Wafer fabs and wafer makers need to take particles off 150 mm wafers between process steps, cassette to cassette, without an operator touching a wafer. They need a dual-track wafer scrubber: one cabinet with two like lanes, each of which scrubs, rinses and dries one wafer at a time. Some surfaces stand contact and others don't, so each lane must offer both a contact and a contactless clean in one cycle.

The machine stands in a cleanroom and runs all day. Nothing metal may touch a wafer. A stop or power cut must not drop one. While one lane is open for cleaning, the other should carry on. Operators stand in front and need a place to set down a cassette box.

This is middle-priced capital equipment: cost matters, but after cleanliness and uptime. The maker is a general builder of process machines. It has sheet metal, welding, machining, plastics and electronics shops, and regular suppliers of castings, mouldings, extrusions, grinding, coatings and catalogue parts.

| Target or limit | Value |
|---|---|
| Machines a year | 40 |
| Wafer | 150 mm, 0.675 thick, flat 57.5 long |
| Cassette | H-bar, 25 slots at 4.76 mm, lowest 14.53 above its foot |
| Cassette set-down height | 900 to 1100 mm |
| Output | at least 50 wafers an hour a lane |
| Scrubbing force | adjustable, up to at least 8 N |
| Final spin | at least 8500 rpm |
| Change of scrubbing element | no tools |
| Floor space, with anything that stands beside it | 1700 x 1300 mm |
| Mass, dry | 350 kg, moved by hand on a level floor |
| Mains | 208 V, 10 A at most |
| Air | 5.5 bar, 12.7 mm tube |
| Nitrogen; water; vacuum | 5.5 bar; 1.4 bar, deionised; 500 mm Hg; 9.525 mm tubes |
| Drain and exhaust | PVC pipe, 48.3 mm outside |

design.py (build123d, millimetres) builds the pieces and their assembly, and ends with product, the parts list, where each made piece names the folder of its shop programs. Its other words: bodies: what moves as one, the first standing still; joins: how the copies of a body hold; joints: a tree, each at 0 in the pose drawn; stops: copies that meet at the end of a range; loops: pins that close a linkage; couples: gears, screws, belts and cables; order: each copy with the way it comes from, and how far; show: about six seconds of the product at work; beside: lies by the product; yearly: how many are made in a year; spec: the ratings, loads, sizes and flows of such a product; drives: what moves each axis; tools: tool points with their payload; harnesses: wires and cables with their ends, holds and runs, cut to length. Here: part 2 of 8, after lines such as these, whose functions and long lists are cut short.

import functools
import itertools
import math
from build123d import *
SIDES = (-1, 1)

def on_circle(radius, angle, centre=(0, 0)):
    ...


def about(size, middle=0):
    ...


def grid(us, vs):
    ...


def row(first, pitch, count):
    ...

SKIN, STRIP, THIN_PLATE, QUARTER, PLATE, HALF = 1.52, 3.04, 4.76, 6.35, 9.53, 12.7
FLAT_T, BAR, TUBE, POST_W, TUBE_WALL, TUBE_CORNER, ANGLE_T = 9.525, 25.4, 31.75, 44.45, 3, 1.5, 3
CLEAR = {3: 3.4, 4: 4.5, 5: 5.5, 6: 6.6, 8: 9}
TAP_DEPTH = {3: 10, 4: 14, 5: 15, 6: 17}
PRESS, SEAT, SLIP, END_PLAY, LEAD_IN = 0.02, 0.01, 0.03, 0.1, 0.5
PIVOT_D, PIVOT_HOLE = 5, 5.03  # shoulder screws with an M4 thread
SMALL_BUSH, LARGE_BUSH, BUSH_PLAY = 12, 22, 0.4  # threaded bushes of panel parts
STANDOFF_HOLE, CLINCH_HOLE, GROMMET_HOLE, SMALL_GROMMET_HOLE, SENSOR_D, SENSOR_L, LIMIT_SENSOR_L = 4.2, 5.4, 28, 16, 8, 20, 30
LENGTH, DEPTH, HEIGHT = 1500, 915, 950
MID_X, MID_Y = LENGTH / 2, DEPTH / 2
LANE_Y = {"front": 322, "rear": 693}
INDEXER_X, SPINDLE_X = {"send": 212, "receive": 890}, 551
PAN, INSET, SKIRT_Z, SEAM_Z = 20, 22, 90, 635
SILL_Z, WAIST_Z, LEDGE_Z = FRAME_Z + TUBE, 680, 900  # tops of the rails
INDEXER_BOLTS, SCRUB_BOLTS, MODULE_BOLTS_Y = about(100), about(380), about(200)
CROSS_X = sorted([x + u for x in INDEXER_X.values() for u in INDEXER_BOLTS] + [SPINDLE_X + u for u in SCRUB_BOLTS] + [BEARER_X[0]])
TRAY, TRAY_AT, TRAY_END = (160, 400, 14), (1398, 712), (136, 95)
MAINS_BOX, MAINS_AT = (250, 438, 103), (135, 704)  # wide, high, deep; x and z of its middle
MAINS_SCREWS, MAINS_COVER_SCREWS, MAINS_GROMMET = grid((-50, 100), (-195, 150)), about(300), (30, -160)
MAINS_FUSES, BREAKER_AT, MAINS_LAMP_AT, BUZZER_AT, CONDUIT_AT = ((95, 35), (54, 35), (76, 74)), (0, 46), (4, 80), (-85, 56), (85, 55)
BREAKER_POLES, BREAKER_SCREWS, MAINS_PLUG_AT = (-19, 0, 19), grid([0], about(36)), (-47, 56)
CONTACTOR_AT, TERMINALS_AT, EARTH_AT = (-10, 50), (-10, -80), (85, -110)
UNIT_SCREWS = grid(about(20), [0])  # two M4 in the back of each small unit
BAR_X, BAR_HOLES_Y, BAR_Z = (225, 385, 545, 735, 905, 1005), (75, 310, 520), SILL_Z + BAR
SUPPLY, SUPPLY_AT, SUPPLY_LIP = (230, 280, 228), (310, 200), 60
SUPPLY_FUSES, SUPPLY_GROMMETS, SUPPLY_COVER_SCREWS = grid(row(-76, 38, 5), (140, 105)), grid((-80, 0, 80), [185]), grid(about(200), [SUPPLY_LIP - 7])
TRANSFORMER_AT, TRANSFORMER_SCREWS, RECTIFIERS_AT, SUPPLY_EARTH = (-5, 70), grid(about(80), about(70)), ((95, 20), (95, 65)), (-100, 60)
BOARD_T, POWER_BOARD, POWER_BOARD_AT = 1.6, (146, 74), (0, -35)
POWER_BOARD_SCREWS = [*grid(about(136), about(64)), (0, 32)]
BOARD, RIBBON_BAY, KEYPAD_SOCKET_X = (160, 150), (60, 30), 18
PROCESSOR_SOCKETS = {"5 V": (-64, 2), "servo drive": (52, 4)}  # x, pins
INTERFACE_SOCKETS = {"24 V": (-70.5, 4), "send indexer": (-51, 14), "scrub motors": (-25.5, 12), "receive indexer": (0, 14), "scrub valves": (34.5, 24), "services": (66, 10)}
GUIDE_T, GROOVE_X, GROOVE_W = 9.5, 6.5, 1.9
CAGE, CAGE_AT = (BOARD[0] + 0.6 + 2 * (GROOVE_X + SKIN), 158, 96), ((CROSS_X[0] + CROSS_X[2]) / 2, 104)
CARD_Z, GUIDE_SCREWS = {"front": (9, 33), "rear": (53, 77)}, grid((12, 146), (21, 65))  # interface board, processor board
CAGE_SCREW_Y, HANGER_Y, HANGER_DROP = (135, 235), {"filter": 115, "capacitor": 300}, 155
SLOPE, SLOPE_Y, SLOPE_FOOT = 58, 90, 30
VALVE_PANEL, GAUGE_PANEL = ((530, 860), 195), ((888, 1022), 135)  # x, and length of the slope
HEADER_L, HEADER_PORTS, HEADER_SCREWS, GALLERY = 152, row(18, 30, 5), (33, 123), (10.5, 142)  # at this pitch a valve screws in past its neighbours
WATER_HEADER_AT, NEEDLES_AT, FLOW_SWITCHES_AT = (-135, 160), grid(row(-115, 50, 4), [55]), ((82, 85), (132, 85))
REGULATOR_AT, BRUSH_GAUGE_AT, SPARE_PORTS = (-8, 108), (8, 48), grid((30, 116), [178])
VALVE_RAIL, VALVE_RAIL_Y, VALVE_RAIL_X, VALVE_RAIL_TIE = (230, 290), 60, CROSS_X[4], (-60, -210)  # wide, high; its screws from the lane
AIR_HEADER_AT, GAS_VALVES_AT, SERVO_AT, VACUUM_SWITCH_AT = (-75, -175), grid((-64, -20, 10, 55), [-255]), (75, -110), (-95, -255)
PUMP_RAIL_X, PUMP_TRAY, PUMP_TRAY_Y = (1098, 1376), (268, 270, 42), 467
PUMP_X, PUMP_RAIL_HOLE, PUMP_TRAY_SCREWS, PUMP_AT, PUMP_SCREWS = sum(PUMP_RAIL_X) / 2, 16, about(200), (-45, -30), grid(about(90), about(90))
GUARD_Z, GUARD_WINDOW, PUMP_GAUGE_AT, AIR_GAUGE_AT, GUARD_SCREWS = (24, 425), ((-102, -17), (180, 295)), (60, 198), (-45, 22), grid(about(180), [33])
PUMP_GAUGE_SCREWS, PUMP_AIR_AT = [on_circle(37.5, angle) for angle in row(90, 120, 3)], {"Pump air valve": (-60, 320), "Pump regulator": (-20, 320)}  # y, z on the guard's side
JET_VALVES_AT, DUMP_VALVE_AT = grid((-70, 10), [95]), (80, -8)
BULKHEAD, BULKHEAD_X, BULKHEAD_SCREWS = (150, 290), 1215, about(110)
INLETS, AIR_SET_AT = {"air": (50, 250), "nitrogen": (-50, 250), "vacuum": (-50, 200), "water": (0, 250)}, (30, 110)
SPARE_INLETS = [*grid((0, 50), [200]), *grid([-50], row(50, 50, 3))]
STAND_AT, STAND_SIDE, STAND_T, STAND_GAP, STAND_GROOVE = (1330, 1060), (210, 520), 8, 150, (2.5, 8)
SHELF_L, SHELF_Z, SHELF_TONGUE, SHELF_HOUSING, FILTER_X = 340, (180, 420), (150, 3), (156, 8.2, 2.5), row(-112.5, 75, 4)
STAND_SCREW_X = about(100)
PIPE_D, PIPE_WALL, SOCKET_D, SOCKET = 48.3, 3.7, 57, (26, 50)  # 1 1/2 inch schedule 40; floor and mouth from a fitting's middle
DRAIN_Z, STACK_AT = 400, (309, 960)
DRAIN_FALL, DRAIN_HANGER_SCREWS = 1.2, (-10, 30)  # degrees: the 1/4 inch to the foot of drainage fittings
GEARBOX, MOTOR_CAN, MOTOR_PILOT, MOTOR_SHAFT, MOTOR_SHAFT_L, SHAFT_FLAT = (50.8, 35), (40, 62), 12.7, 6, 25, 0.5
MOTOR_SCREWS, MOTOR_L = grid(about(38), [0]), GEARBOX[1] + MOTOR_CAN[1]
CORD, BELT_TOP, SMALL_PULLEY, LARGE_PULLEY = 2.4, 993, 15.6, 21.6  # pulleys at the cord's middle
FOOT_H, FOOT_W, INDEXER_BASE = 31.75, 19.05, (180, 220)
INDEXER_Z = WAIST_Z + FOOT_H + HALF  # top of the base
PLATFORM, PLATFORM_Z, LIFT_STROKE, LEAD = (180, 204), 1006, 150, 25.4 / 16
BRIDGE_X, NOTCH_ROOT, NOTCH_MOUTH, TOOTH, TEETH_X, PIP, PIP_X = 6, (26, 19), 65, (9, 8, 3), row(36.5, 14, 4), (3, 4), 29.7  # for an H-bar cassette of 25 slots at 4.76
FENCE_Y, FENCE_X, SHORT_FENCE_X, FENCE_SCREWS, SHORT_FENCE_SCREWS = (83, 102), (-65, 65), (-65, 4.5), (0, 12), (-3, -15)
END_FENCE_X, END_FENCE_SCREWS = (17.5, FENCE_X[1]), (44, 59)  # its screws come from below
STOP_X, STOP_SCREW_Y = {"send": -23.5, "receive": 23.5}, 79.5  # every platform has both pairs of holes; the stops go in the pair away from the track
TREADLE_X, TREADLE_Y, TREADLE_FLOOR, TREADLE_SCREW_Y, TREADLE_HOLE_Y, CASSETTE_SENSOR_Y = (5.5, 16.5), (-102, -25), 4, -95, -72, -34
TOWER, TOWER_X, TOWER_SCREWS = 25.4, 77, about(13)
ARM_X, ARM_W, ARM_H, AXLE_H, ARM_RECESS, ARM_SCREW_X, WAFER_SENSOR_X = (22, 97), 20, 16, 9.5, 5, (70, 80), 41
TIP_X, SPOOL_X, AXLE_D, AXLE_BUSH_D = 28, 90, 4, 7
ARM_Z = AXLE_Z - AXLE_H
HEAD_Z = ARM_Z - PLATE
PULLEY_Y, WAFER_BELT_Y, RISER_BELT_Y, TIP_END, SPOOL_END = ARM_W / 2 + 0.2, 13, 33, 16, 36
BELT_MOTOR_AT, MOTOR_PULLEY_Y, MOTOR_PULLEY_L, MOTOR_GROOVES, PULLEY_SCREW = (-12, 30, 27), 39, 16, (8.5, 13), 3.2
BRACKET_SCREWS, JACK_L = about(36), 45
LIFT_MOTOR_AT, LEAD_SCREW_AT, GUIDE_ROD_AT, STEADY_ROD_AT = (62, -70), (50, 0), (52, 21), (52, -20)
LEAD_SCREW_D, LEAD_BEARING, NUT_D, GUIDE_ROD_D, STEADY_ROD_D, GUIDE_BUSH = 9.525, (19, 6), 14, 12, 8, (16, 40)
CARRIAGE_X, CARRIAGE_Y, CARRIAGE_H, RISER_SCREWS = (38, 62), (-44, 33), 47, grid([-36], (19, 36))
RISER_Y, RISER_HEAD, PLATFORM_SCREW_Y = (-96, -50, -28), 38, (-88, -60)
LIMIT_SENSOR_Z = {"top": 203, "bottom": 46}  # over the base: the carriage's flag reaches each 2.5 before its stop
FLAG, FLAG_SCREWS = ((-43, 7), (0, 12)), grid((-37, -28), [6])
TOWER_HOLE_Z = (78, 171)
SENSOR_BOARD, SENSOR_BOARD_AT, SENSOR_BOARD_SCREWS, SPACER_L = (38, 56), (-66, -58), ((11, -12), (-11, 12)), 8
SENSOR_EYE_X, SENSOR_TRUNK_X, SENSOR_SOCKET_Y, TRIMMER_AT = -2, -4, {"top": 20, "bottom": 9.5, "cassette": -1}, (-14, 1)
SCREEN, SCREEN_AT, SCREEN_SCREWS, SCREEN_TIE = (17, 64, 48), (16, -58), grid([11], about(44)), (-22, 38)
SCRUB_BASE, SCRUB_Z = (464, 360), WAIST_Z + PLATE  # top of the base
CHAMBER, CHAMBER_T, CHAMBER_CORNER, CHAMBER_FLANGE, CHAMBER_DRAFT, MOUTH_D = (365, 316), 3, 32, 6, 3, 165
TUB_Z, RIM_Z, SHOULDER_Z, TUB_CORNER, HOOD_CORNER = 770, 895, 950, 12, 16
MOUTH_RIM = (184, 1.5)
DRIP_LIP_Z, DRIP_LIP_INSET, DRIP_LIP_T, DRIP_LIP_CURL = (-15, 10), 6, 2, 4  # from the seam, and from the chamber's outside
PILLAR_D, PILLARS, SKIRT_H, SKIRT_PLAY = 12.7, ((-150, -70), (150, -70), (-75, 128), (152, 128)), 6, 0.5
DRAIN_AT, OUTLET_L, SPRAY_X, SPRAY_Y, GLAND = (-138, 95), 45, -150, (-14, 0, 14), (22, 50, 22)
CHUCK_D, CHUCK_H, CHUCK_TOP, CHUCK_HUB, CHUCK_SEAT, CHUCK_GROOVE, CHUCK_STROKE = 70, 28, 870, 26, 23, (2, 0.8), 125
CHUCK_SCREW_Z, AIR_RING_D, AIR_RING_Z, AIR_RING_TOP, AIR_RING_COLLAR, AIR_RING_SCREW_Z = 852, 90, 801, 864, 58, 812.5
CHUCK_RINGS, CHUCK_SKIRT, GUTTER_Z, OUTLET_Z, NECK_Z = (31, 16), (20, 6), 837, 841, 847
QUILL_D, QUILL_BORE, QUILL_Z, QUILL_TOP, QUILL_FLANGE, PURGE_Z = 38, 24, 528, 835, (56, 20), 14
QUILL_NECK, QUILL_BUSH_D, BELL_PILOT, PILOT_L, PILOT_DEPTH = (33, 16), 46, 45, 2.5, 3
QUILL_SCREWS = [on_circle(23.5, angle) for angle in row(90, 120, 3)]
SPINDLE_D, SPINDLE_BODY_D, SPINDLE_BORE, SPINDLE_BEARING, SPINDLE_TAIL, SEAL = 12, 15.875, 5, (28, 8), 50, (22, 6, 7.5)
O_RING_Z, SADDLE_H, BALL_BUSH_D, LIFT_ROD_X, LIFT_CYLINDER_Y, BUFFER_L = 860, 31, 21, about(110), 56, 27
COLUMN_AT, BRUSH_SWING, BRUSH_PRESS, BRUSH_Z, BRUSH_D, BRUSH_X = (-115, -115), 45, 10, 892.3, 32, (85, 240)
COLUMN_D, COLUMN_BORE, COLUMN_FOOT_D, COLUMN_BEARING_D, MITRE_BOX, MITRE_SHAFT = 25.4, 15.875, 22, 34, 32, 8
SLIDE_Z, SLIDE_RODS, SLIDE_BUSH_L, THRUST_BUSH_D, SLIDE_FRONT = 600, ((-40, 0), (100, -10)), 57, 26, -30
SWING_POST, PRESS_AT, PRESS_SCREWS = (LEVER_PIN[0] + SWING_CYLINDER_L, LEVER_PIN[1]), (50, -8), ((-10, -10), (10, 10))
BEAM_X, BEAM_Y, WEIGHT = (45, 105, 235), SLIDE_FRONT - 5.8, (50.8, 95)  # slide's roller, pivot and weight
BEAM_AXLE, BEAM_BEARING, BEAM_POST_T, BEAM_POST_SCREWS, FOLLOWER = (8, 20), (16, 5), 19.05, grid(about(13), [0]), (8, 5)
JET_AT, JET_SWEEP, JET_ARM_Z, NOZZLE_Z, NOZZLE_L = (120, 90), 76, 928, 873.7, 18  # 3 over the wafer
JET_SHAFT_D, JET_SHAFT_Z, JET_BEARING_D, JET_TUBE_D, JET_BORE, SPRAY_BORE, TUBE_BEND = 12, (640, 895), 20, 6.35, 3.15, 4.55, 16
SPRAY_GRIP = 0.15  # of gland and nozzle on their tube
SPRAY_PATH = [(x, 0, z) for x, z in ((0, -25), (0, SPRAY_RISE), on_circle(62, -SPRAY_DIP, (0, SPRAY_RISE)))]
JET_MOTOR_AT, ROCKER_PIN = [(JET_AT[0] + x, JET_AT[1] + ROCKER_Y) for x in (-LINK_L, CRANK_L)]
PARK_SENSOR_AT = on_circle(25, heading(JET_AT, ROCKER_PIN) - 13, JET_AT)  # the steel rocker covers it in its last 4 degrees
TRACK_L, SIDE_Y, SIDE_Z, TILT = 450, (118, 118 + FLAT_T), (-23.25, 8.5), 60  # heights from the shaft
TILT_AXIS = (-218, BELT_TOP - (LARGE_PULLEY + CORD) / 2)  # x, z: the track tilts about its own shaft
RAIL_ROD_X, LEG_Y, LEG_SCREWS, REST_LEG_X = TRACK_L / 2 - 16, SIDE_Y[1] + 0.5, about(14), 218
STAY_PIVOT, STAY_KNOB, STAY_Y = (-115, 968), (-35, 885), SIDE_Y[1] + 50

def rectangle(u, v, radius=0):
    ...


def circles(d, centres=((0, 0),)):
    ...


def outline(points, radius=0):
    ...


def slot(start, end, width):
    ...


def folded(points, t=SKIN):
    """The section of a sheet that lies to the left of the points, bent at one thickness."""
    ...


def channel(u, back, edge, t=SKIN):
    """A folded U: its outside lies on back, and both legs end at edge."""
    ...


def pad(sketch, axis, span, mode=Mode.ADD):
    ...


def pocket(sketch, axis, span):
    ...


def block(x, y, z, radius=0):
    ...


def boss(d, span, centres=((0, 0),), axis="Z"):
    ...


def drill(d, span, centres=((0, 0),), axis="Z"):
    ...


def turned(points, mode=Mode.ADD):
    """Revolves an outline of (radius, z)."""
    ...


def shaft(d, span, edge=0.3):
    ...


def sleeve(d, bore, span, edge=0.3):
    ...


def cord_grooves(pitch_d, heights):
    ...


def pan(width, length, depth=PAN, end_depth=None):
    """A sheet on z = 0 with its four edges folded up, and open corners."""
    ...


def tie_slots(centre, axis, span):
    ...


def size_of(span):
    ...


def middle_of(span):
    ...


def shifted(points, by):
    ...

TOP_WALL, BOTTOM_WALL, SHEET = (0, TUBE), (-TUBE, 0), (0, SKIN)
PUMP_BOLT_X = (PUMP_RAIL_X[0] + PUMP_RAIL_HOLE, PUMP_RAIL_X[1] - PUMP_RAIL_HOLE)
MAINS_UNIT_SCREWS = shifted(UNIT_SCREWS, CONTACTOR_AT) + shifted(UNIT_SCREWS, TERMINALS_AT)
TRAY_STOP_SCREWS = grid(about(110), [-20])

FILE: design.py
def make_tray_stop():
    with BuildPart() as part:
        block(about(TRAY_END[0] + 8), (-62, -PLATE / 2), (0, QUARTER), 3)
        for x in about(76):
            pocket(rectangle(about(26, x), (-80, -44), 5), "Z", (0, QUARTER))
        pocket(rectangle(about(16), (-36, -14), 4), "Z", (0, QUARTER))
        drill(4, (0, QUARTER), TRAY_STOP_SCREWS)
    return part.part


# ======================================================================================================================
# Mains box, supply and card cage
# ======================================================================================================================
def from_behind(points):
    """The mains box faces the back, so its x runs the other way."""
    return [(-x, y) for x, y in points]


def make_mains_box():
    width, height, depth = MAINS_BOX
    top = (height / 2 - SKIN, height / 2)
    with BuildPart() as part:
        pan(width, height, depth)
        drill(CLINCH_HOLE, SHEET, from_behind([*MAINS_SCREWS, EARTH_AT]))
        drill(CLEAR[4], SHEET, from_behind(MAINS_UNIT_SCREWS))
        drill(GROMMET_HOLE, SHEET, from_behind([MAINS_GROMMET]))
        drill(SMALL_BUSH + BUSH_PLAY, top, from_behind([*MAINS_FUSES, MAINS_LAMP_AT, MAINS_PLUG_AT, *shifted(grid(BREAKER_POLES, [0]), BREAKER_AT)]), "Y")
        drill(CLEAR[3], top, from_behind(shifted(BREAKER_SCREWS, BREAKER_AT)), "Y")
        drill(LARGE_BUSH + BUSH_PLAY, top, from_behind([BUZZER_AT]), "Y")
        drill(LARGE_BUSH + BUSH_PLAY, (-height / 2, 0), from_behind([CONDUIT_AT]), "Y")
        drill(3, about(width), grid(MAINS_COVER_SCREWS, [depth - 7]), "X")
    return part.part


def make_mains_box_cover():
    width = MAINS_BOX[0] + 2 * SKIN
    with BuildPart() as part:
        pan(width, MAINS_BOX[1] + 2 * SKIN + 0.6, 16)
        drill(CLEAR[3], about(width), grid(MAINS_COVER_SCREWS, [7 + 2 * SKIN]), "X")
    return part.part


SUPPLY_BOLTS = shifted(grid(BAR_X[:2], BAR_HOLES_Y[:2]), (-SUPPLY_AT[0], -SUPPLY_AT[1]))
SUPPLY_UNIT_SCREWS = shifted(TRANSFORMER_SCREWS, TRANSFORMER_AT) + list(RECTIFIERS_AT)
POWER_STANDOFFS = [(POWER_BOARD_AT[0] - x, POWER_BOARD_AT[1] - y) for x, y in POWER_BOARD_SCREWS]


def make_supply_chassis():
    width, length, height = SUPPLY
    with BuildPart() as part:
        pan(width, length, SUPPLY_LIP, height)
        drill(CLEAR[5], SHEET, SUPPLY_BOLTS)
        drill(CLEAR[4], SHEET, SUPPLY_UNIT_SCREWS)
        drill(CLINCH_HOLE, SHEET, [SUPPLY_EARTH])
        drill(STANDOFF_HOLE, SHEET, POWER_STANDOFFS)
        drill(SMALL_BUSH + BUSH_PLAY, (-length / 2, 0), SUPPLY_FUSES, "Y")
        drill(6, (-length / 2, 0), grid(row(-90, 10, 19), row(175, 10, 4)), "Y")
        for x in row(-90, 15, 13):
            pocket(slot((x, 30), (x, 140), 6), "Y", (0, length / 2))  # air inlet
        drill(GROMMET_HOLE, (0, length / 2), SUPPLY_GROMMETS, "Y")
        drill(3, about(width), SUPPLY_COVER_SCREWS, "X")
    return part.part


def make_supply_cover():
    width = SUPPLY[0] + 2 * SKIN
    with BuildPart() as part:
        pad(channel(about(width), SUPPLY[2] + SKIN, SUPPLY_LIP - 15), "Y", about(SUPPLY[1]))
        drill(CLEAR[3], about(width), SUPPLY_COVER_SCREWS, "X")
    return part.part


def make_distribution_board():
    with BuildPart() as part:
        block(about(POWER_BOARD[0]), about(POWER_BOARD[1]), (0, BOARD_T), 2)
        drill(3.2, (0, BOARD_T), POWER_BOARD_SCREWS)
    return part.part


CAGE_SCREWS = shifted(grid((CROSS_X[0], CROSS_X[2]), CAGE_SCREW_Y), (-CAGE_AT[0], -CAGE_AT[1]))


def make_card_cage():
    (left, right), length, height = about(CAGE[0]), CAGE[1], CAGE[2]
    with BuildPart() as part:
        pad(folded([(left - 20, height - SKIN), (left, height - SKIN), (left, 0), (right, 0), (right, height - SKIN), (right + 20, height - SKIN)]), "Y", (0, length))
        drill(CLEAR[5], (height - SKIN, height), CAGE_SCREWS)
        drill(CLEAR[4], (left, right), GUIDE_SCREWS, "X")
    return part.part


def make_card_cage_front():
    width = CAGE[0] + 2 * SKIN
    with BuildPart() as part:
        pad(channel(about(width), -2 * SKIN, 22), "Z", (2, CAGE[2] - 6))
        drill(5, (-2 * SKIN, 0), grid(row(-68, 8, 18), row(22, 8, 7)), "Y")
        drill(CLEAR[4], about(width), GUIDE_SCREWS[:2], "X")
    return part.part


def make_card_guide():
    """The grooves lie evenly about the middle, so one piece serves both sides."""
    heights = [z for pair in CARD_Z.values() for z in pair]
    middle = middle_of(heights[::3])
    with BuildPart() as part:
        pad(rectangle((0, CAGE[1]), about(78), 2), "X", (0, GUIDE_T))
        for z in heights:
            pocket(slot((-5, z - middle), (BOARD[1] - 1, z - middle), GROOVE_W), "X", (GROOVE_X, GUIDE_T))
        drill(4, (0, GUIDE_T), grid(sorted({y for y, _ in GUIDE_SCREWS}), about(GUIDE_SCREWS[1][1] - GUIDE_SCREWS[0][1])), "X")
    return part.part


def card(sockets):
    pegs = {x + side * max(0.75 * pins - 3.65, 0) for x, pins in sockets.values() for side in SIDES}  # of the Micro-Fit sockets
    block(about(BOARD[0]), (0, BOARD[1]), (0, BOARD_T))
    pocket(rectangle(about(RIBBON_BAY[0]), about(2 * RIBBON_BAY[1]), 2), "Z", (0, BOARD_T))
    drill(3, (0, BOARD_T), grid(sorted(pegs), [BOARD[1] - 4.9]))


def make_processor_board():
    with BuildPart() as part:
        card(PROCESSOR_SOCKETS)
    return part.part


def make_interface_board():
    with BuildPart() as part:
        card(INTERFACE_SOCKETS)
    return part.part


def make_hanger():
    """Hangs the capacitor, and the water filter, under a cross tube."""
    with BuildPart() as part:
        pad(folded([(36, -HANGER_DROP - 15), (36, 0), (-10, 0)], STRIP), "X", about(36))
        drill(CLEAR[5], (-STRIP, 0), grid([0], (0, 20)))
        drill(CLEAR[4], (30, 36), shifted(UNIT_SCREWS, (0, -HANGER_DROP)), "Y")
    return part.part


# ======================================================================================================================
# Valve panels, pump housing, inlets, filter stand and drain
# ======================================================================================================================
SLOPE_BACK = Plane((0, 0, 0), (1, 0, 0), (0, *on_circle(1, SLOPE + 90)))
WATER_HEADER_SCREWS = shifted(grid(HEADER_SCREWS, [0]), WATER_HEADER_AT)
FLOW_SWITCH_SCREWS = [screw for centre in FLOW_SWITCHES_AT for screw in shifted(UNIT_SCREWS, centre)]
RAIL_UNIT_SCREWS = [screw for centre in (*GAS_VALVES_AT, SERVO_AT, VACUUM_SWITCH_AT) for screw in shifted(UNIT_SCREWS, centre)]
AIR_HEADER_SCREWS, VALVE_RAIL_BACK = shifted(grid([0], HEADER_SCREWS), AIR_HEADER_AT), 15
VALVE_RAIL_SCREWS = [(x - VALVE_RAIL_X, 0) for x in CROSS_X[3:6:2]]


def sloped_panel_screws(x):
    return [(bar - middle_of(x), BAR_HOLES_Y[0] - SLOPE_Y) for bar in BAR_X if x[0] < bar < x[1]]


def sloped_panel(x, length, holes):
    pad(folded([(-SLOPE_FOOT, 0), (0, 0), on_circle(length, SLOPE)]), "X", about(size_of(x)))
    drill(CLEAR[5], SHEET, sloped_panel_screws(x))
    for d, centres in holes.items():
        extrude(SLOPE_BACK * circles(d, centres), SKIN, mode=Mode.SUBTRACT)


def make_valve_panel():
    with BuildPart() as part:
        sloped_panel(*VALVE_PANEL, {CLEAR[4]: WATER_HEADER_SCREWS + FLOW_SWITCH_SCREWS, SMALL_BUSH + BUSH_PLAY: NEEDLES_AT, 19: SPARE_PORTS})
    return part.part


def make_gauge_panel():
    with BuildPart() as part:
        sloped_panel(*GAUGE_PANEL, {LARGE_BUSH + BUSH_PLAY: [REGULATOR_AT], SMALL_BUSH + BUSH_PLAY: [BRUSH_GAUGE_AT]})
    return part.part


def make_valve_rail():
    with BuildPart() as part:
        pad(folded([(VALVE_RAIL_BACK, -VALVE_RAIL[1]), (VALVE_RAIL_BACK, 0), (-12, 0)]), "X", about(VALVE_RAIL[0]))
        drill(CLEAR[5], (-SKIN, 0), VALVE_RAIL_SCREWS)
        drill(CLEAR[4], (0, VALVE_RAIL_BACK), RAIL_UNIT_SCREWS + AIR_HEADER_SCREWS, "Y")
        tie_slots(VALVE_RAIL_TIE, "Y", (0, VALVE_RAIL_BACK))
    return part.part


def header():
    """A gallery along y with an M12 x 1 inlet, and five M5 ports on top."""
    block(about(BAR), (0, HEADER_L), (0, TUBE))
    drill(GALLERY[0], (0, GALLERY[1]), [(0, 20)], "Y")
    drill(SMALL_BUSH, (0, 12), [(0, 20)], "Y")
    drill(5, (20, TUBE), grid([0], HEADER_PORTS))
    drill(4, (0, 11), grid([0], HEADER_SCREWS))


def make_air_header():
    with BuildPart() as part:
        header()
    return part.part


def make_water_header():
    with BuildPart() as part:
        header()
    return part.part


PUMP_TRAY_BOLTS = shifted(grid(about(size_of(PUMP_BOLT_X) - 12), PUMP_TRAY_SCREWS), (0, MID_Y - PUMP_TRAY_Y))
PUMP_UNIT_SCREWS = shifted(PUMP_SCREWS, PUMP_AT) + [screw for centre in (*JET_VALVES_AT, DUMP_VALVE_AT) for screw in shifted(UNIT_SCREWS, centre)]
GUARD_FRONT, GUARD_W = -PUMP_TRAY[1] / 2 - 4, PUMP_TRAY[0] + 4 * SKIN


def make_pump_tray():
    with BuildPart() as part:
        pan(*PUMP_TRAY)
        drill(CLEAR[5], SHEET, PUMP_TRAY_BOLTS)
        drill(CLEAR[4], SHEET, PUMP_UNIT_SCREWS)
        drill(3, about(PUMP_TRAY[0]), GUARD_SCREWS, "X")
    return part.part


def make_pump_guard():
    front = (GUARD_FRONT, GUARD_FRONT + SKIN)
    with BuildPart() as part:
        pad(channel(about(GUARD_W), GUARD_FRONT, GUARD_FRONT + 24), "Z", (GUARD_Z[0], GUARD_Z[1] - 2 * SKIN - 0.3))
        pad(folded([(GUARD_FRONT + 200, GUARD_Z[1]), (GUARD_FRONT, GUARD_Z[1]), (GUARD_FRONT, GUARD_Z[0])]), "X", about(GUARD_W - 4 * SKIN - 0.6))
        pocket(rectangle(*GUARD_WINDOW, 10), "Y", front)
        drill(SMALL_BUSH + BUSH_PLAY, front, [PUMP_GAUGE_AT], "Y")
        drill(3, front, shifted(PUMP_GAUGE_SCREWS, PUMP_GAUGE_AT), "Y")
        drill(SMALL_BUSH + BUSH_PLAY, (GUARD_Z[1] - SKIN, GUARD_Z[1]), shifted([AIR_GAUGE_AT], (0, GUARD_FRONT)))
    return part.part


def make_pump_guard_side():
    with BuildPart() as part:
        pad(rectangle(about(PUMP_TRAY[1]), (GUARD_Z[0], GUARD_Z[1] - 2), 2), "X", about(SKIN))
        drill(CLEAR[3], about(SKIN), GUARD_SCREWS, "X")
        drill(CLEAR[4], about(SKIN), [screw for centre in PUMP_AIR_AT.values() for screw in shifted(UNIT_SCREWS, centre)], "X")
    return part.part


def make_bulkhead():
    back = (TUBE / 2 - STRIP, TUBE / 2)
    with BuildPart() as part:
        pad(folded([(-12, 0), (TUBE / 2, 0), (TUBE / 2, BULKHEAD[1])], STRIP), "X", about(BULKHEAD[0]))
        drill(CLEAR[5], (0, STRIP), grid(BULKHEAD_SCREWS, [0]))
        drill(LARGE_BUSH + BUSH_PLAY, back, INLETS.values(), "Y")
        drill(16, back, SPARE_INLETS, "Y")
        drill(CLEAR[4], back, shifted(UNIT_SCREWS, AIR_SET_AT), "Y")
    return part.part


def make_filter_stand_side():
    width, height = STAND_SIDE
    length, housing, radius = SHELF_HOUSING
    with BuildPart() as part:
        block(about(width), about(STAND_T), (0, height))
        for side in SIDES:
            pocket(rectangle(about(2 * STAND_GROOVE[1], side * width / 2), about(STAND_GROOVE[0])), "Z", (0, height))
        for z in SHELF_Z:
            pocket(rectangle(about(length), about(housing, z), radius), "Y", (STAND_T / 2 - SHELF_TONGUE[1] - 0.2, STAND_T / 2))
        drill(5, about(STAND_T), grid(about(160), [height - 25]), "Y")
        drill(CLEAR[4], about(STAND_T), grid(STAND_SCREW_X, SHELF_Z[1:]), "Y")
    return part.part


def make_filter_stand_shelf():
    with BuildPart() as part:
        pad(slot(*grid(about(SHELF_L - STAND_GAP), [0]), STAND_GAP), "Z", about(STAND_T))
        block(about(SHELF_TONGUE[0]), about(STAND_GAP + 2 * SHELF_TONGUE[1]), about(STAND_T))
        drill(30, about(STAND_T), grid(FILTER_X, [0]))
        for side in SIDES:
            drill(4, (side * STAND_GAP, side * (STAND_GAP / 2 - 16)), grid(STAND_SCREW_X, [0]), "Y")
    return part.part


DRAIN_X, DRAIN_Y = SPINDLE_X + DRAIN_AT[0], [y + DRAIN_AT[1] for y in LANE_Y.values()]
DRAIN_WAY, DUMP_INLET = Vector(0, *on_circle(1, -DRAIN_FALL)), 270
DRAIN_FITTINGS = [Vector(DRAIN_X, STACK_AT[1], DRAIN_Z) + DRAIN_WAY * ((y - STACK_AT[1]) / DRAIN_WAY.Y) for y in (*DRAIN_Y, STACK_AT[1])]


def pipe(length):
    with BuildPart() as part:
        boss(PIPE_D, (0, length))
        drill(PIPE_D - 2 * PIPE_WALL, (0, length))
    return part.part


def drain_drop(fitting):
    return pipe(TUB_Z - OUTLET_L - 2 - round(fitting.Z) - SOCKET[0])


def make_front_drain_drop():
    return drain_drop(DRAIN_FITTINGS[0])


def make_rear_drain_drop():
    return drain_drop(DRAIN_FITTINGS[1])


def make_drain_header():
    with BuildPart() as part:
        add(pipe(size_of(DRAIN_Y) - 2 * SOCKET[0]))
        drill(5, (0, PIPE_D), [(0, DUMP_INLET)], "Y")  # M5 in its crown, for the pump's dump hose
    return part.part


def make_drain_tail():
    return pipe(STACK_AT[1] - DRAIN_Y[1] - 2 * SOCKET[0])


def make_drain_nipple():
    return pipe(DRAIN_X - STACK_AT[0] - 2 * SOCKET[0])


def make_drain_hanger():
    """About its screws in the rear waist rail; the tail pipe lies in its jaw"""
    jaw = DRAIN_Z + (STACK_AT[1] - DEPTH + INSET) * math.tan(math.radians(DRAIN_FALL)) + 0.5 - (WAIST_Z - TUBE / 2)
    with BuildPart() as part:
        pad(rectangle((-22, 48), (jaw - 45, 12), 6), "Y", SHEET)
        pocket(slot((-PIPE_D, jaw), (0, jaw), PIPE_D + 1), "Y", SHEET)
        drill(CLEAR[5], SHEET, grid(DRAIN_HANGER_SCREWS, [0]), "Y")
    return part.part


# ======================================================================================================================
# Indexer
# ======================================================================================================================
BRACKET_AT = (BELT_MOTOR_AT[0], BELT_MOTOR_AT[1] + QUARTER / 2)
RISER_X, FENCE_MIDDLE = (CARRIAGE_X[0] - HALF, CARRIAGE_X[0]), middle_of(FENCE_Y)
CARRIAGE_Z, PLATFORM_UNDER = HEAD_Z - CARRIAGE_H, PLATFORM_Z - PLATE
LIFT_MOTOR_SCREWS = shifted(MOTOR_SCREWS, LIFT_MOTOR_AT)


def make_indexer_foot():
    with BuildPart() as part:
        block(about(INDEXER_BASE[0]), about(FOOT_W), (0, FOOT_H))
        drill(CLEAR[6], (0, FOOT_H), grid(INDEXER_BOLTS, [0]))
    return part.part


def make_indexer_base():
    through = (-HALF, 0)
    with BuildPart() as part:
        block(about(INDEXER_BASE[0]), about(INDEXER_BASE[1]), through, 3)
        drill(LEAD_BEARING[0] - SEAT, (-LEAD_BEARING[1], 0), [LEAD_SCREW_AT])
        drill(16, through, [LEAD_SCREW_AT])
        drill(GUIDE_ROD_D - PRESS, through, [GUIDE_ROD_AT])
        drill(STEADY_ROD_D - PRESS, through, [STEADY_ROD_AT])
        drill(MOTOR_PILOT + 0.1, through, [LIFT_MOTOR_AT])
        drill(CLEAR[6], through, grid(INDEXER_BOLTS, MODULE_BOLTS_Y))
        drill(CLEAR[5], through, grid(about(2 * TOWER_X), TOWER_SCREWS))
        drill(CLEAR[4], through, LIFT_MOTOR_SCREWS + shifted(grid(BRACKET_SCREWS, [0]), BRACKET_AT))
        drill(4, through, shifted(SCREEN_SCREWS, SCREEN_AT))
        drill(3, through, shifted(SENSOR_BOARD_SCREWS, SENSOR_BOARD_AT))
    return part.part


def tower(height):
    block(about(TOWER), about(TOWER), (0, height))
    drill(5, (0, TAP_DEPTH[5]), grid([0], TOWER_SCREWS))
    drill(4, (height - 16, height), [(x - TOWER_X, 0) for x in ARM_SCREW_X])
    drill(4, about(TOWER), [(0, BELT_MOTOR_AT[2])], "Y")


def make_belt_tower():
    with BuildPart() as part:
        tower(ARM_Z - INDEXER_Z)
    return part.part


def make_lift_tower():
    with BuildPart() as part:
        tower(HEAD_Z - INDEXER_Z)
        drill(SENSOR_D, about(TOWER), grid([0], LIMIT_SENSOR_Z.values()), "X")
        drill(CLEAR[6], about(TOWER), grid([0], TOWER_HOLE_Z), "Y")
    return part.part


def make_head_plate():
    end, through = TOWER_X + TOWER / 2, (0, PLATE)
    with BuildPart() as part:
        pad(outline([(37, -12), (47, -28), (60, -28), (end, -TOWER / 2), (end, TOWER / 2), (60, 31), (46, 31), (37, 16)], 3), "Z", through)
        drill(LEAD_BEARING[0] - SEAT, (0, LEAD_BEARING[1]), [LEAD_SCREW_AT])
        drill(16, through, [LEAD_SCREW_AT])
        drill(GUIDE_ROD_D + PRESS, through, [GUIDE_ROD_AT])
        drill(STEADY_ROD_D + PRESS, through, [STEADY_ROD_AT])
        drill(CLEAR[4], through, grid(ARM_SCREW_X, [0]))
    return part.part


def make_belt_arm():
    with BuildPart() as part:
        block(ARM_X, about(ARM_W), (0, ARM_H), 2)
        pocket(slot((54, 0), (ARM_SCREW_X[1], 0), 10), "Z", (ARM_H - ARM_RECESS, ARM_H))
        pocket(slot((54, 0), (61, 0), 7), "Z", (0, ARM_H))
        drill(CLEAR[4], (0, ARM_H), grid(ARM_SCREW_X, [0]))
        drill(SENSOR_D, (0, ARM_H), [(WAFER_SENSOR_X, 0)])
        drill(AXLE_BUSH_D, about(ARM_W), grid((TIP_X, SPOOL_X), [AXLE_H]), "Y")
        drill(2.5, (AXLE_H, ARM_H), [(TIP_X, 0), *grid([SPOOL_X], about(9))])  # oil holes
    return part.part


def pulley(bore, length, grooves):
    sleeve(SMALL_PULLEY + 0.4, bore, (0, length))
    cord_grooves(SMALL_PULLEY, grooves)


def make_belt_spool():
    with BuildPart() as part:
        pulley(AXLE_D - PRESS, SPOOL_END - PULLEY_Y, (WAFER_BELT_Y - PULLEY_Y, RISER_BELT_Y - PULLEY_Y))
    return part.part


def make_tip_pulley():
    with BuildPart() as part:
        pulley(AXLE_D - PRESS, TIP_END - PULLEY_Y, [WAFER_BELT_Y - PULLEY_Y])
    return part.part


def make_jack_pulley():
    start = TOWER / 2 + 2 * END_PLAY
    with BuildPart() as part:
        pulley(PIVOT_D + 0.1, JACK_L - 4 * END_PLAY, [RISER_BELT_Y - start, *[MOTOR_PULLEY_Y + z - start for z in MOTOR_GROOVES]])
    return part.part


def make_motor_pulley():
    with BuildPart() as part:
        pulley(MOTOR_SHAFT + SLIP, MOTOR_PULLEY_L, MOTOR_GROOVES)
        drill(3, (0, SMALL_PULLEY), [(0, PULLEY_SCREW)], "X")
    return part.part


def make_motor_bracket():
    floor = -BELT_MOTOR_AT[2]
    with BuildPart() as part:
        pad(rectangle(about(54), (floor, 27)), "Y", about(QUARTER))
        drill(MOTOR_PILOT + 0.1, about(QUARTER), axis="Y")
        drill(CLEAR[4], about(QUARTER), MOTOR_SCREWS, "Y")
        drill(4, (floor, floor + TAP_DEPTH[4]), grid(BRACKET_SCREWS, [0]))
    return part.part


def make_stop_sleeve():
    with BuildPart() as part:
        sleeve(19, GUIDE_ROD_D - 0.1, (0, CARRIAGE_Z - LIFT_STROKE - INDEXER_Z))
    return part.part


def make_elevator_carriage():
    through = (0, CARRIAGE_H)
    with BuildPart() as part:
        block(CARRIAGE_X, CARRIAGE_Y, through, 2)
        drill(NUT_D, (0, 20), [LEAD_SCREW_AT])
        drill(11, through, [LEAD_SCREW_AT])
        drill(GUIDE_BUSH[0], through, [GUIDE_ROD_AT])
        drill(STEADY_ROD_D + 0.1, through, [STEADY_ROD_AT])
        drill(5, (CARRIAGE_X[0], CARRIAGE_X[0] + TAP_DEPTH[5]), RISER_SCREWS, "X")
        drill(3, (CARRIAGE_X[1] - TAP_DEPTH[3], CARRIAGE_X[1]), FLAG_SCREWS, "X")
    return part.part


def make_limit_flag():
    """Steel, which the inductive sensors see at their full range: it passes them at 0.8."""
    with BuildPart() as part:
        pad(rectangle(*FLAG, 1.5), "X", SHEET)
        drill(CLEAR[3], SHEET, FLAG_SCREWS, "X")
    return part.part


def make_carriage_riser():
    (front, neck, rear), top = RISER_Y, PLATFORM_UNDER - CARRIAGE_Z
    with BuildPart() as part:
        pad(outline([(neck, 12), (rear, 12), (rear, top), (front, top), (front, top - RISER_HEAD), (neck, top - RISER_HEAD)], 3), "X", about(HALF))
        drill(CLEAR[5], about(HALF), RISER_SCREWS, "X")
        drill(CLEAR[4], (0, top), grid([0], PLATFORM_SCREW_Y))
    return part.part

def make_cassette_platform():
    """A bow tie: the belt arms pass through its notches, and the teeth along them locate cassettes of four sizes."""
    (root_x, root_y), edge, raised = NOTCH_ROOT, PLATFORM[0] / 2, (PLATE, PLATE + TOOTH[2])
    slope = (NOTCH_MOUTH - root_y) / (edge - root_x)
    with BuildPart() as part:
        block(about(PLATFORM[0]), about(PLATFORM[1]), (0, PLATE))
        for u in SIDES:
            block((u * (BRIDGE_X - 2), u * root_x), about(2 * root_y + 4), raised)  # the cassette's H-bar lies between these rims
            for v, (x, size) in grid(SIDES, [(PIP_X, PIP), *grid(TEETH_X, [TOOTH])]):
                y = root_y + slope * (x - root_x)
                block((u * x, u * (x + size[0])), (v * (y - 1), v * (y + size[1])), raised)
        for u in SIDES:
            half = [(u * BRIDGE_X, root_y), (u * root_x, root_y), (u * (edge + 20), NOTCH_MOUTH + 20 * slope)]
            pocket(outline(half + [(x, -y) for x, y in half[::-1]], 3), "Z", (0, raised[1]))
        pocket(rectangle((TREADLE_X[0] - 0.3, TREADLE_X[1] + 0.3), (TREADLE_Y[0] - 10, TREADLE_Y[1] + 0.5), 2.5), "Z", (TREADLE_FLOOR, PLATE))
        drill(4, (0, PLATE), grid([middle_of(RISER_X)], PLATFORM_SCREW_Y))
        drill(3, (0, PLATE), grid(FENCE_SCREWS, [FENCE_MIDDLE]) + grid(SHORT_FENCE_SCREWS, [-FENCE_MIDDLE]) + grid(STOP_X.values(), about(2 * STOP_SCREW_Y)))
        drill(CLEAR[3], (0, PLATE), [(middle_of(TREADLE_X), TREADLE_SCREW_Y), *grid(END_FENCE_SCREWS, [-FENCE_MIDDLE])])
        drill(SENSOR_D, (0, PLATE), [(middle_of(TREADLE_X), CASSETTE_SENSOR_Y)])
    return part.part


def fence(x, screws):
    with BuildPart() as part:
        block(x, about(size_of(FENCE_Y)), (0, QUARTER), 1)
        drill(CLEAR[3], (0, QUARTER), grid(screws, [0]))
        drill(6.5, (QUARTER - 3, QUARTER), grid(screws, [0]))
    return part.part


def make_cassette_fence():
    return fence(FENCE_X, FENCE_SCREWS)


def make_short_fence():
    return fence(SHORT_FENCE_X, SHORT_FENCE_SCREWS)


def make_end_fence():
    with BuildPart() as part:
        block(END_FENCE_X, about(size_of(FENCE_Y)), (0, QUARTER), 1)
        drill(3, (0, QUARTER), grid(END_FENCE_SCREWS, [0]))
    return part.part


def make_cassette_stop():
    """About its screw. It lies against the fence, which keeps it from turning."""
    back = FENCE_Y[0] - STOP_SCREW_Y
    with BuildPart() as part:
        block(about(HALF), (back - HALF, back), (0, 6))
        drill(CLEAR[3], (0, 6))
    return part.part


def make_cassette_treadle():
    """A cassette's side wall stands across the ramp. The web bends under 0.9 N, and the steel screw in the tip comes near the sensor."""
    heel, tip, deck = TREADLE_Y[0], TREADLE_Y[1] - 2.5, PLATE - TREADLE_FLOOR
    across = about(size_of(TREADLE_X))
    with BuildPart() as part:
        pad(outline([(heel, 0), (heel + 12, 0), (heel + 26, 1.2), (tip, 4), (tip, deck + 4), (heel + 22, deck), (heel, deck)]), "X", across)
        pocket(rectangle((heel + 11, heel + 27), (-deck, deck - 1), 2.5), "X", across)
        drill(3, (0, PLATE), [(0, TREADLE_SCREW_Y)])
        drill(6, (0, 2 * PLATE), [(0, CASSETTE_SENSOR_Y)])
        drill(2.5, (0, 2 * PLATE), [(0, TREADLE_HOLE_Y)])  # just clear of the web
    return part.part


def make_sensor_board():
    with BuildPart() as part:
        block(about(SENSOR_BOARD[0]), about(SENSOR_BOARD[1]), (0, BOARD_T), 1.5)
        drill(3.2, (0, BOARD_T), SENSOR_BOARD_SCREWS)
    return part.part


def make_sensor_board_cover():
    with BuildPart() as part:
        block(about(SENSOR_BOARD[0] + 4), about(SENSOR_BOARD[1] + 4), (0, 2), 2)
        drill(CLEAR[3], (0, 2), SENSOR_BOARD_SCREWS)
        drill(5, (0, 2), [TRIMMER_AT])  # for the driver that sets the wafer sensor
    return part.part


def make_wire_screen():
    with BuildPart() as part:
        pad(folded([(0, SCREEN[2]), (0, 0), (SCREEN[0], 0)]), "Y", about(SCREEN[1]))
        drill(CLEAR[4], SHEET, SCREEN_SCREWS)
        tie_slots(SCREEN_TIE, "X", SHEET)
    return part.part


# ======================================================================================================================
# Scrub module: base and chamber
# ======================================================================================================================
HINGE_LEG_AT = grid([TILT_AXIS[0]], about(2 * LEG_Y + FLAT_T))
REST_LEG_AT = grid([REST_LEG_X], about(2 * SIDE_Y[0] + BAR))
STAY_POST_AT = (STAY_KNOB[0], STAY_Y - FLAT_T / 2)
BEAM_POST_AT = (COLUMN_AT[0] + BEAM_X[1], COLUMN_AT[1] + BEAM_Y - BEAM_AXLE[1] / 2)
LEG_FOOT_SCREWS = [(x + u, y) for x, y in HINGE_LEG_AT for u in LEG_SCREWS] + [(x, y + v) for x, y in REST_LEG_AT for v in LEG_SCREWS]
STAY_POST_SCREWS, STAY_POST_SINK = shifted(grid(LEG_SCREWS, [0]), STAY_POST_AT), 2.5
STANDPIPE_BORE = {"quill": QUILL_D + 2, "column": 28, "jet": 15}
STANDPIPE_H, CAP_SKIRT, CAP_LAP = {"quill": 34, "column": 70, "jet": 55}, {"column": 20, "jet": 10}, 8


def make_scrub_base():
    through = (0, PLATE)
    with BuildPart() as part:
        block(about(SCRUB_BASE[0]), about(SCRUB_BASE[1]), through, 5)
        drill(QUILL_BUSH_D, through)
        drill(PIPE_D + 16, through, [DRAIN_AT])
        pocket(rectangle(about(30, SPRAY_X), about(60), 8), "Z", through)
        drill(COLUMN_BEARING_D, through, [COLUMN_AT])
        drill(JET_BEARING_D, through, [JET_AT])
        drill(SENSOR_D, through, [PARK_SENSOR_AT])
        drill(MOTOR_PILOT + 0.1, through, [JET_MOTOR_AT, *shifted([PRESS_AT], COLUMN_AT)])
        drill(CLEAR[6], through, grid(SCRUB_BOLTS, MODULE_BOLTS_Y) + grid(LIFT_ROD_X, [0]) + shifted(SLIDE_RODS, COLUMN_AT))
        drill(CLEAR[5], through, [*PILLARS, *shifted(BEAM_POST_SCREWS, BEAM_POST_AT)])
        drill(8.5, (0, STAY_POST_SINK), STAY_POST_SCREWS)
        drill(CLEAR[4], through, LEG_FOOT_SCREWS + STAY_POST_SCREWS + shifted(MOTOR_SCREWS, JET_MOTOR_AT) + shifted(shifted(PRESS_SCREWS, PRESS_AT), COLUMN_AT))
    return part.part


def make_pillar():
    height = TUB_Z - SCRUB_Z
    with BuildPart() as part:
        shaft(PILLAR_D, (0, height), LEAD_IN)
        drill(5, (0, TAP_DEPTH[5]))
        drill(5, (height - TAP_DEPTH[5], height))
    return part.part


def chamber_form(closed_z, corner, inset=0):
    """Tub or hood as a solid, from the rim at z = 0 to its closed end. With an inset, the room inside it."""
    depth = abs(closed_z - RIM_Z) - inset
    with BuildPart() as part:
        with BuildSketch(Plane.XY if closed_z > RIM_Z else -Plane.XY):
            RectangleRounded(CHAMBER[0] - 2 * inset, CHAMBER[1] - 2 * inset, CHAMBER_CORNER - inset)
        extrude(amount=depth, taper=CHAMBER_DRAFT)
        fillet(part.faces().sort_by(Axis.Z)[-1 if closed_z > RIM_Z else 0].edges(), corner - inset)
    return part.part


def chamber_rim(margin):
    return rectangle(*[about(size + 2 * margin) for size in CHAMBER], CHAMBER_CORNER + margin)


def hood_form(inset=0):
    """The hood lies on the tub's flange, and its skirt keeps it there."""
    with BuildPart() as part:
        wall = CHAMBER_T - inset
        extrude(Plane.XY.offset(wall) * chamber_rim(CHAMBER_FLANGE + SKIRT_PLAY + wall), -SKIRT_H - wall, taper=-1)
        if wall:
            fillet(part.faces().sort_by(Axis.Z)[-1].edges(), wall + 1)  # the sheet thins over this edge
        add(chamber_form(SHOULDER_Z, HOOD_CORNER, inset))
        extrude(Plane.XY.offset(SHOULDER_Z - RIM_Z - inset) * circles(MOUTH_RIM[0] - inset / 2), MOUTH_RIM[1], taper=60)
    return part.part


def make_chamber_tub():
    floor = (TUB_Z - RIM_Z, TUB_Z - RIM_Z + CHAMBER_T)
    with BuildPart() as part:
        add(chamber_form(TUB_Z, TUB_CORNER))
        pad(chamber_rim(CHAMBER_FLANGE), "Z", (-CHAMBER_T, 0))
        add(chamber_form(TUB_Z, TUB_CORNER, CHAMBER_T), mode=Mode.SUBTRACT)
        for bore, centre in zip(STANDPIPE_BORE.values(), ((0, 0), COLUMN_AT, JET_AT)):
            drill(bore + 6, floor, [centre])
        drill(PIPE_D - 3.3, floor, [DRAIN_AT])
        drill(8, floor, grid([SPRAY_X], SPRAY_Y))
        drill(CLEAR[5], floor, PILLARS)
    return part.part


def make_chamber_hood():
    with BuildPart() as part:
        add(hood_form())
        fillet(part.faces().filter_by(Plane.XY).sort_by(Axis.Z)[1].inner_wires()[0].edges(), 1.5)
        add(hood_form(CHAMBER_T), mode=Mode.SUBTRACT)
        drill(MOUTH_D, (CHAMBER_T, SHOULDER_Z - RIM_Z + MOUTH_RIM[1]))
    return part.part


def drip_lip_form(inset=0):
    return Pos(0, 0, DRIP_LIP_Z[1]) * chamber_form(RIM_Z - size_of(DRIP_LIP_Z) - DRIP_LIP_INSET, DRIP_LIP_INSET + DRIP_LIP_CURL, DRIP_LIP_INSET + inset)


def make_drip_lip():
    """Welded all round inside the hood. It hangs 3.5 clear in the tub, covers the seam against spray, and sheds the hood's water 15 below it."""
    top, draft = DRIP_LIP_Z[1], math.tan(math.radians(CHAMBER_DRAFT))
    with BuildPart() as part:
        add(drip_lip_form())
        pad(chamber_rim(-CHAMBER_T - top * draft), "Z", (top - DRIP_LIP_T, top))
        add(drip_lip_form(DRIP_LIP_T), mode=Mode.SUBTRACT)
        pocket(chamber_rim(-DRIP_LIP_INSET - DRIP_LIP_CURL - size_of(DRIP_LIP_Z) * draft), "Z", DRIP_LIP_Z)
    return part.part


def standpipe(name):
    """Welded into the tub's floor; its rim stands over any water there."""
    bore, height = STANDPIPE_BORE[name], STANDPIPE_H[name]
    with BuildPart() as part:
        boss(bore + 6, (0, CHAMBER_T))
        boss(bore + 10, (CHAMBER_T, height))
        drill(bore, (0, height))
    return part.part


def make_quill_standpipe():
    return standpipe("quill")


def make_column_standpipe():
    return standpipe("column")


def make_jet_standpipe():
    return standpipe("jet")


def splash_cap(name, shaft_d):
    """Tight on its shaft. Water that runs down the shaft drips off the skirt, outside the standpipe."""
    bore, skirt = STANDPIPE_BORE[name], CAP_SKIRT[name]
    with BuildPart() as part:
        sleeve(bore + 19, shaft_d - 0.1, (0, skirt + 8), LEAD_IN)
        drill(bore + 13, (0, skirt))
    return part.part


def make_column_cap():
    return splash_cap("column", COLUMN_D)


def make_jet_cap():
    return splash_cap("jet", HALF)


def make_drain_outlet():
    with BuildPart() as part:
        boss(PIPE_D, (-OUTLET_L, 0))
        boss(PIPE_D - 3.3, (0, CHAMBER_T))
        drill(40, (-OUTLET_L, CHAMBER_T))
    return part.part


def make_spray_gland():
    with BuildPart() as part:
        block(about(GLAND[0]), about(GLAND[1]), (0, GLAND[2]), 6)
        drill(JET_TUBE_D - SPRAY_GRIP, (0, GLAND[2]), grid([0], SPRAY_Y))
    return part.part


def bent_tube(path, bore):
    with BuildPart() as part:
        with BuildLine():
            FilletPolyline(*path, radius=TUBE_BEND)
        with BuildSketch(Plane.XY.offset(path[0][2])):
            Circle(JET_TUBE_D / 2)
            Circle(bore / 2, mode=Mode.SUBTRACT)
        sweep()
    return part.part


def make_spray_tube():
    return bent_tube(SPRAY_PATH, SPRAY_BORE)


# ======================================================================================================================
# Spindle and its lift
# ======================================================================================================================
def make_chuck():
    """A wafer chuck of 70, which rises between the shut belts. Its skirt slings water off the air ring's neck."""
    width, depth = CHUCK_GROOVE
    with BuildPart() as part:
        turned([(0, -CHUCK_H), (CHUCK_HUB / 2, -CHUCK_H), (CHUCK_HUB / 2, -9), (CHUCK_D / 2, -5), (CHUCK_D / 2, 0), (0, 0)])
        with BuildSketch():
            for radius in CHUCK_RINGS:
                Circle(radius + width / 2)
                Circle(radius - width / 2, mode=Mode.SUBTRACT)
            Rectangle(2 * CHUCK_RINGS[0], width)
            Rectangle(width, 2 * CHUCK_RINGS[0])
        extrude(amount=-depth, mode=Mode.SUBTRACT)
        drill(SPINDLE_D + SLIP, (-CHUCK_H, CHUCK_SEAT - CHUCK_H))
        drill(CHUCK_SKIRT[0], (-CHUCK_H, CHUCK_SKIRT[1] - CHUCK_H))
        drill(4, (-CHUCK_H, 0))
        drill(4, (0, CHUCK_HUB), [(0, CHUCK_SCREW_Z - CHUCK_TOP)], "X")
    return part.part


def make_air_ring():
    """Roofs the upper bearing and the standpipe. Nitrogen comes from round the quill's neck through six holes; water leaves the gutter through four."""
    seat, gutter, outlets, neck, top = [z - AIR_RING_Z for z in (QUILL_TOP, GUTTER_Z, OUTLET_Z, NECK_Z, AIR_RING_TOP)]
    collar, rim, cup = AIR_RING_COLLAR / 2, AIR_RING_D / 2, CHUCK_D / 2 + 3
    with BuildPart() as part:
        turned([(0, 0), (collar, 0), (collar, seat - 2), (rim, seat - 2), (rim, top - 2), (rim - 2, top), (cup, top), (cup, gutter), (0, gutter)])
        boss(44, (gutter, outlets))
        boss(CHUCK_SKIRT[0] - 2, (gutter, neck))
        drill(STANDPIPE_BORE["quill"] + 13, (0, 5))
        drill(QUILL_D + 0.05, (0, seat))
        drill(QUILL_BORE + 1, (0, seat + 1))
        drill(SPINDLE_D + 1, (0, neck))
        drill(2, (seat, outlets), [on_circle((QUILL_D + QUILL_NECK[0]) / 4, angle) for angle in row(0, 60, 6)])
        drill(5, (0, gutter), [on_circle(cup - 4, angle) for angle in row(45, 90, 4)])
        drill(4, (0, collar), [(0, AIR_RING_SCREW_Z - AIR_RING_Z)], "X")
        drill(5, (0, rim), [(0, CHUCK_SCREW_Z - AIR_RING_Z)], "X")  # for the key of the chuck's screw
    return part.part


def make_quill():
    """The upper bearing is fixed and the lower one floats. Nitrogen leaves through the neck, below the upper bearing."""
    length, (seat, width), (neck_d, neck_l) = QUILL_TOP - QUILL_Z, SPINDLE_BEARING, QUILL_NECK
    with BuildPart() as part:
        shaft(QUILL_D, (-PILOT_L, length - neck_l), LEAD_IN)
        shaft(neck_d, (0, length), LEAD_IN)
        boss(QUILL_FLANGE[0], (0, QUILL_FLANGE[1]))
        drill(QUILL_BORE, (-PILOT_L, length))
        drill(seat - SEAT, (length - width, length))
        drill(seat + SEAT, (-PILOT_L, width + 3 * END_PLAY))
        drill(CLEAR[4], (0, QUILL_FLANGE[1]), QUILL_SCREWS)
        drill(5, (-QUILL_FLANGE[0], 0), [(0, PURGE_Z)], "Y")
        for axis in "XY":
            drill(3, about(QUILL_D), [(0, length - neck_l + 4)], axis)
    return part.part


def make_quill_bush():
    """Guides the quill where it passes the base, 200 nearer the chuck than the saddle does."""
    with BuildPart() as part:
        shaft(QUILL_BUSH_D + 0.06, (-9, 1), LEAD_IN)
        boss(QUILL_BUSH_D + 8, (0, 30))
        drill(QUILL_D + 0.1, (-9, 30))
    return part.part
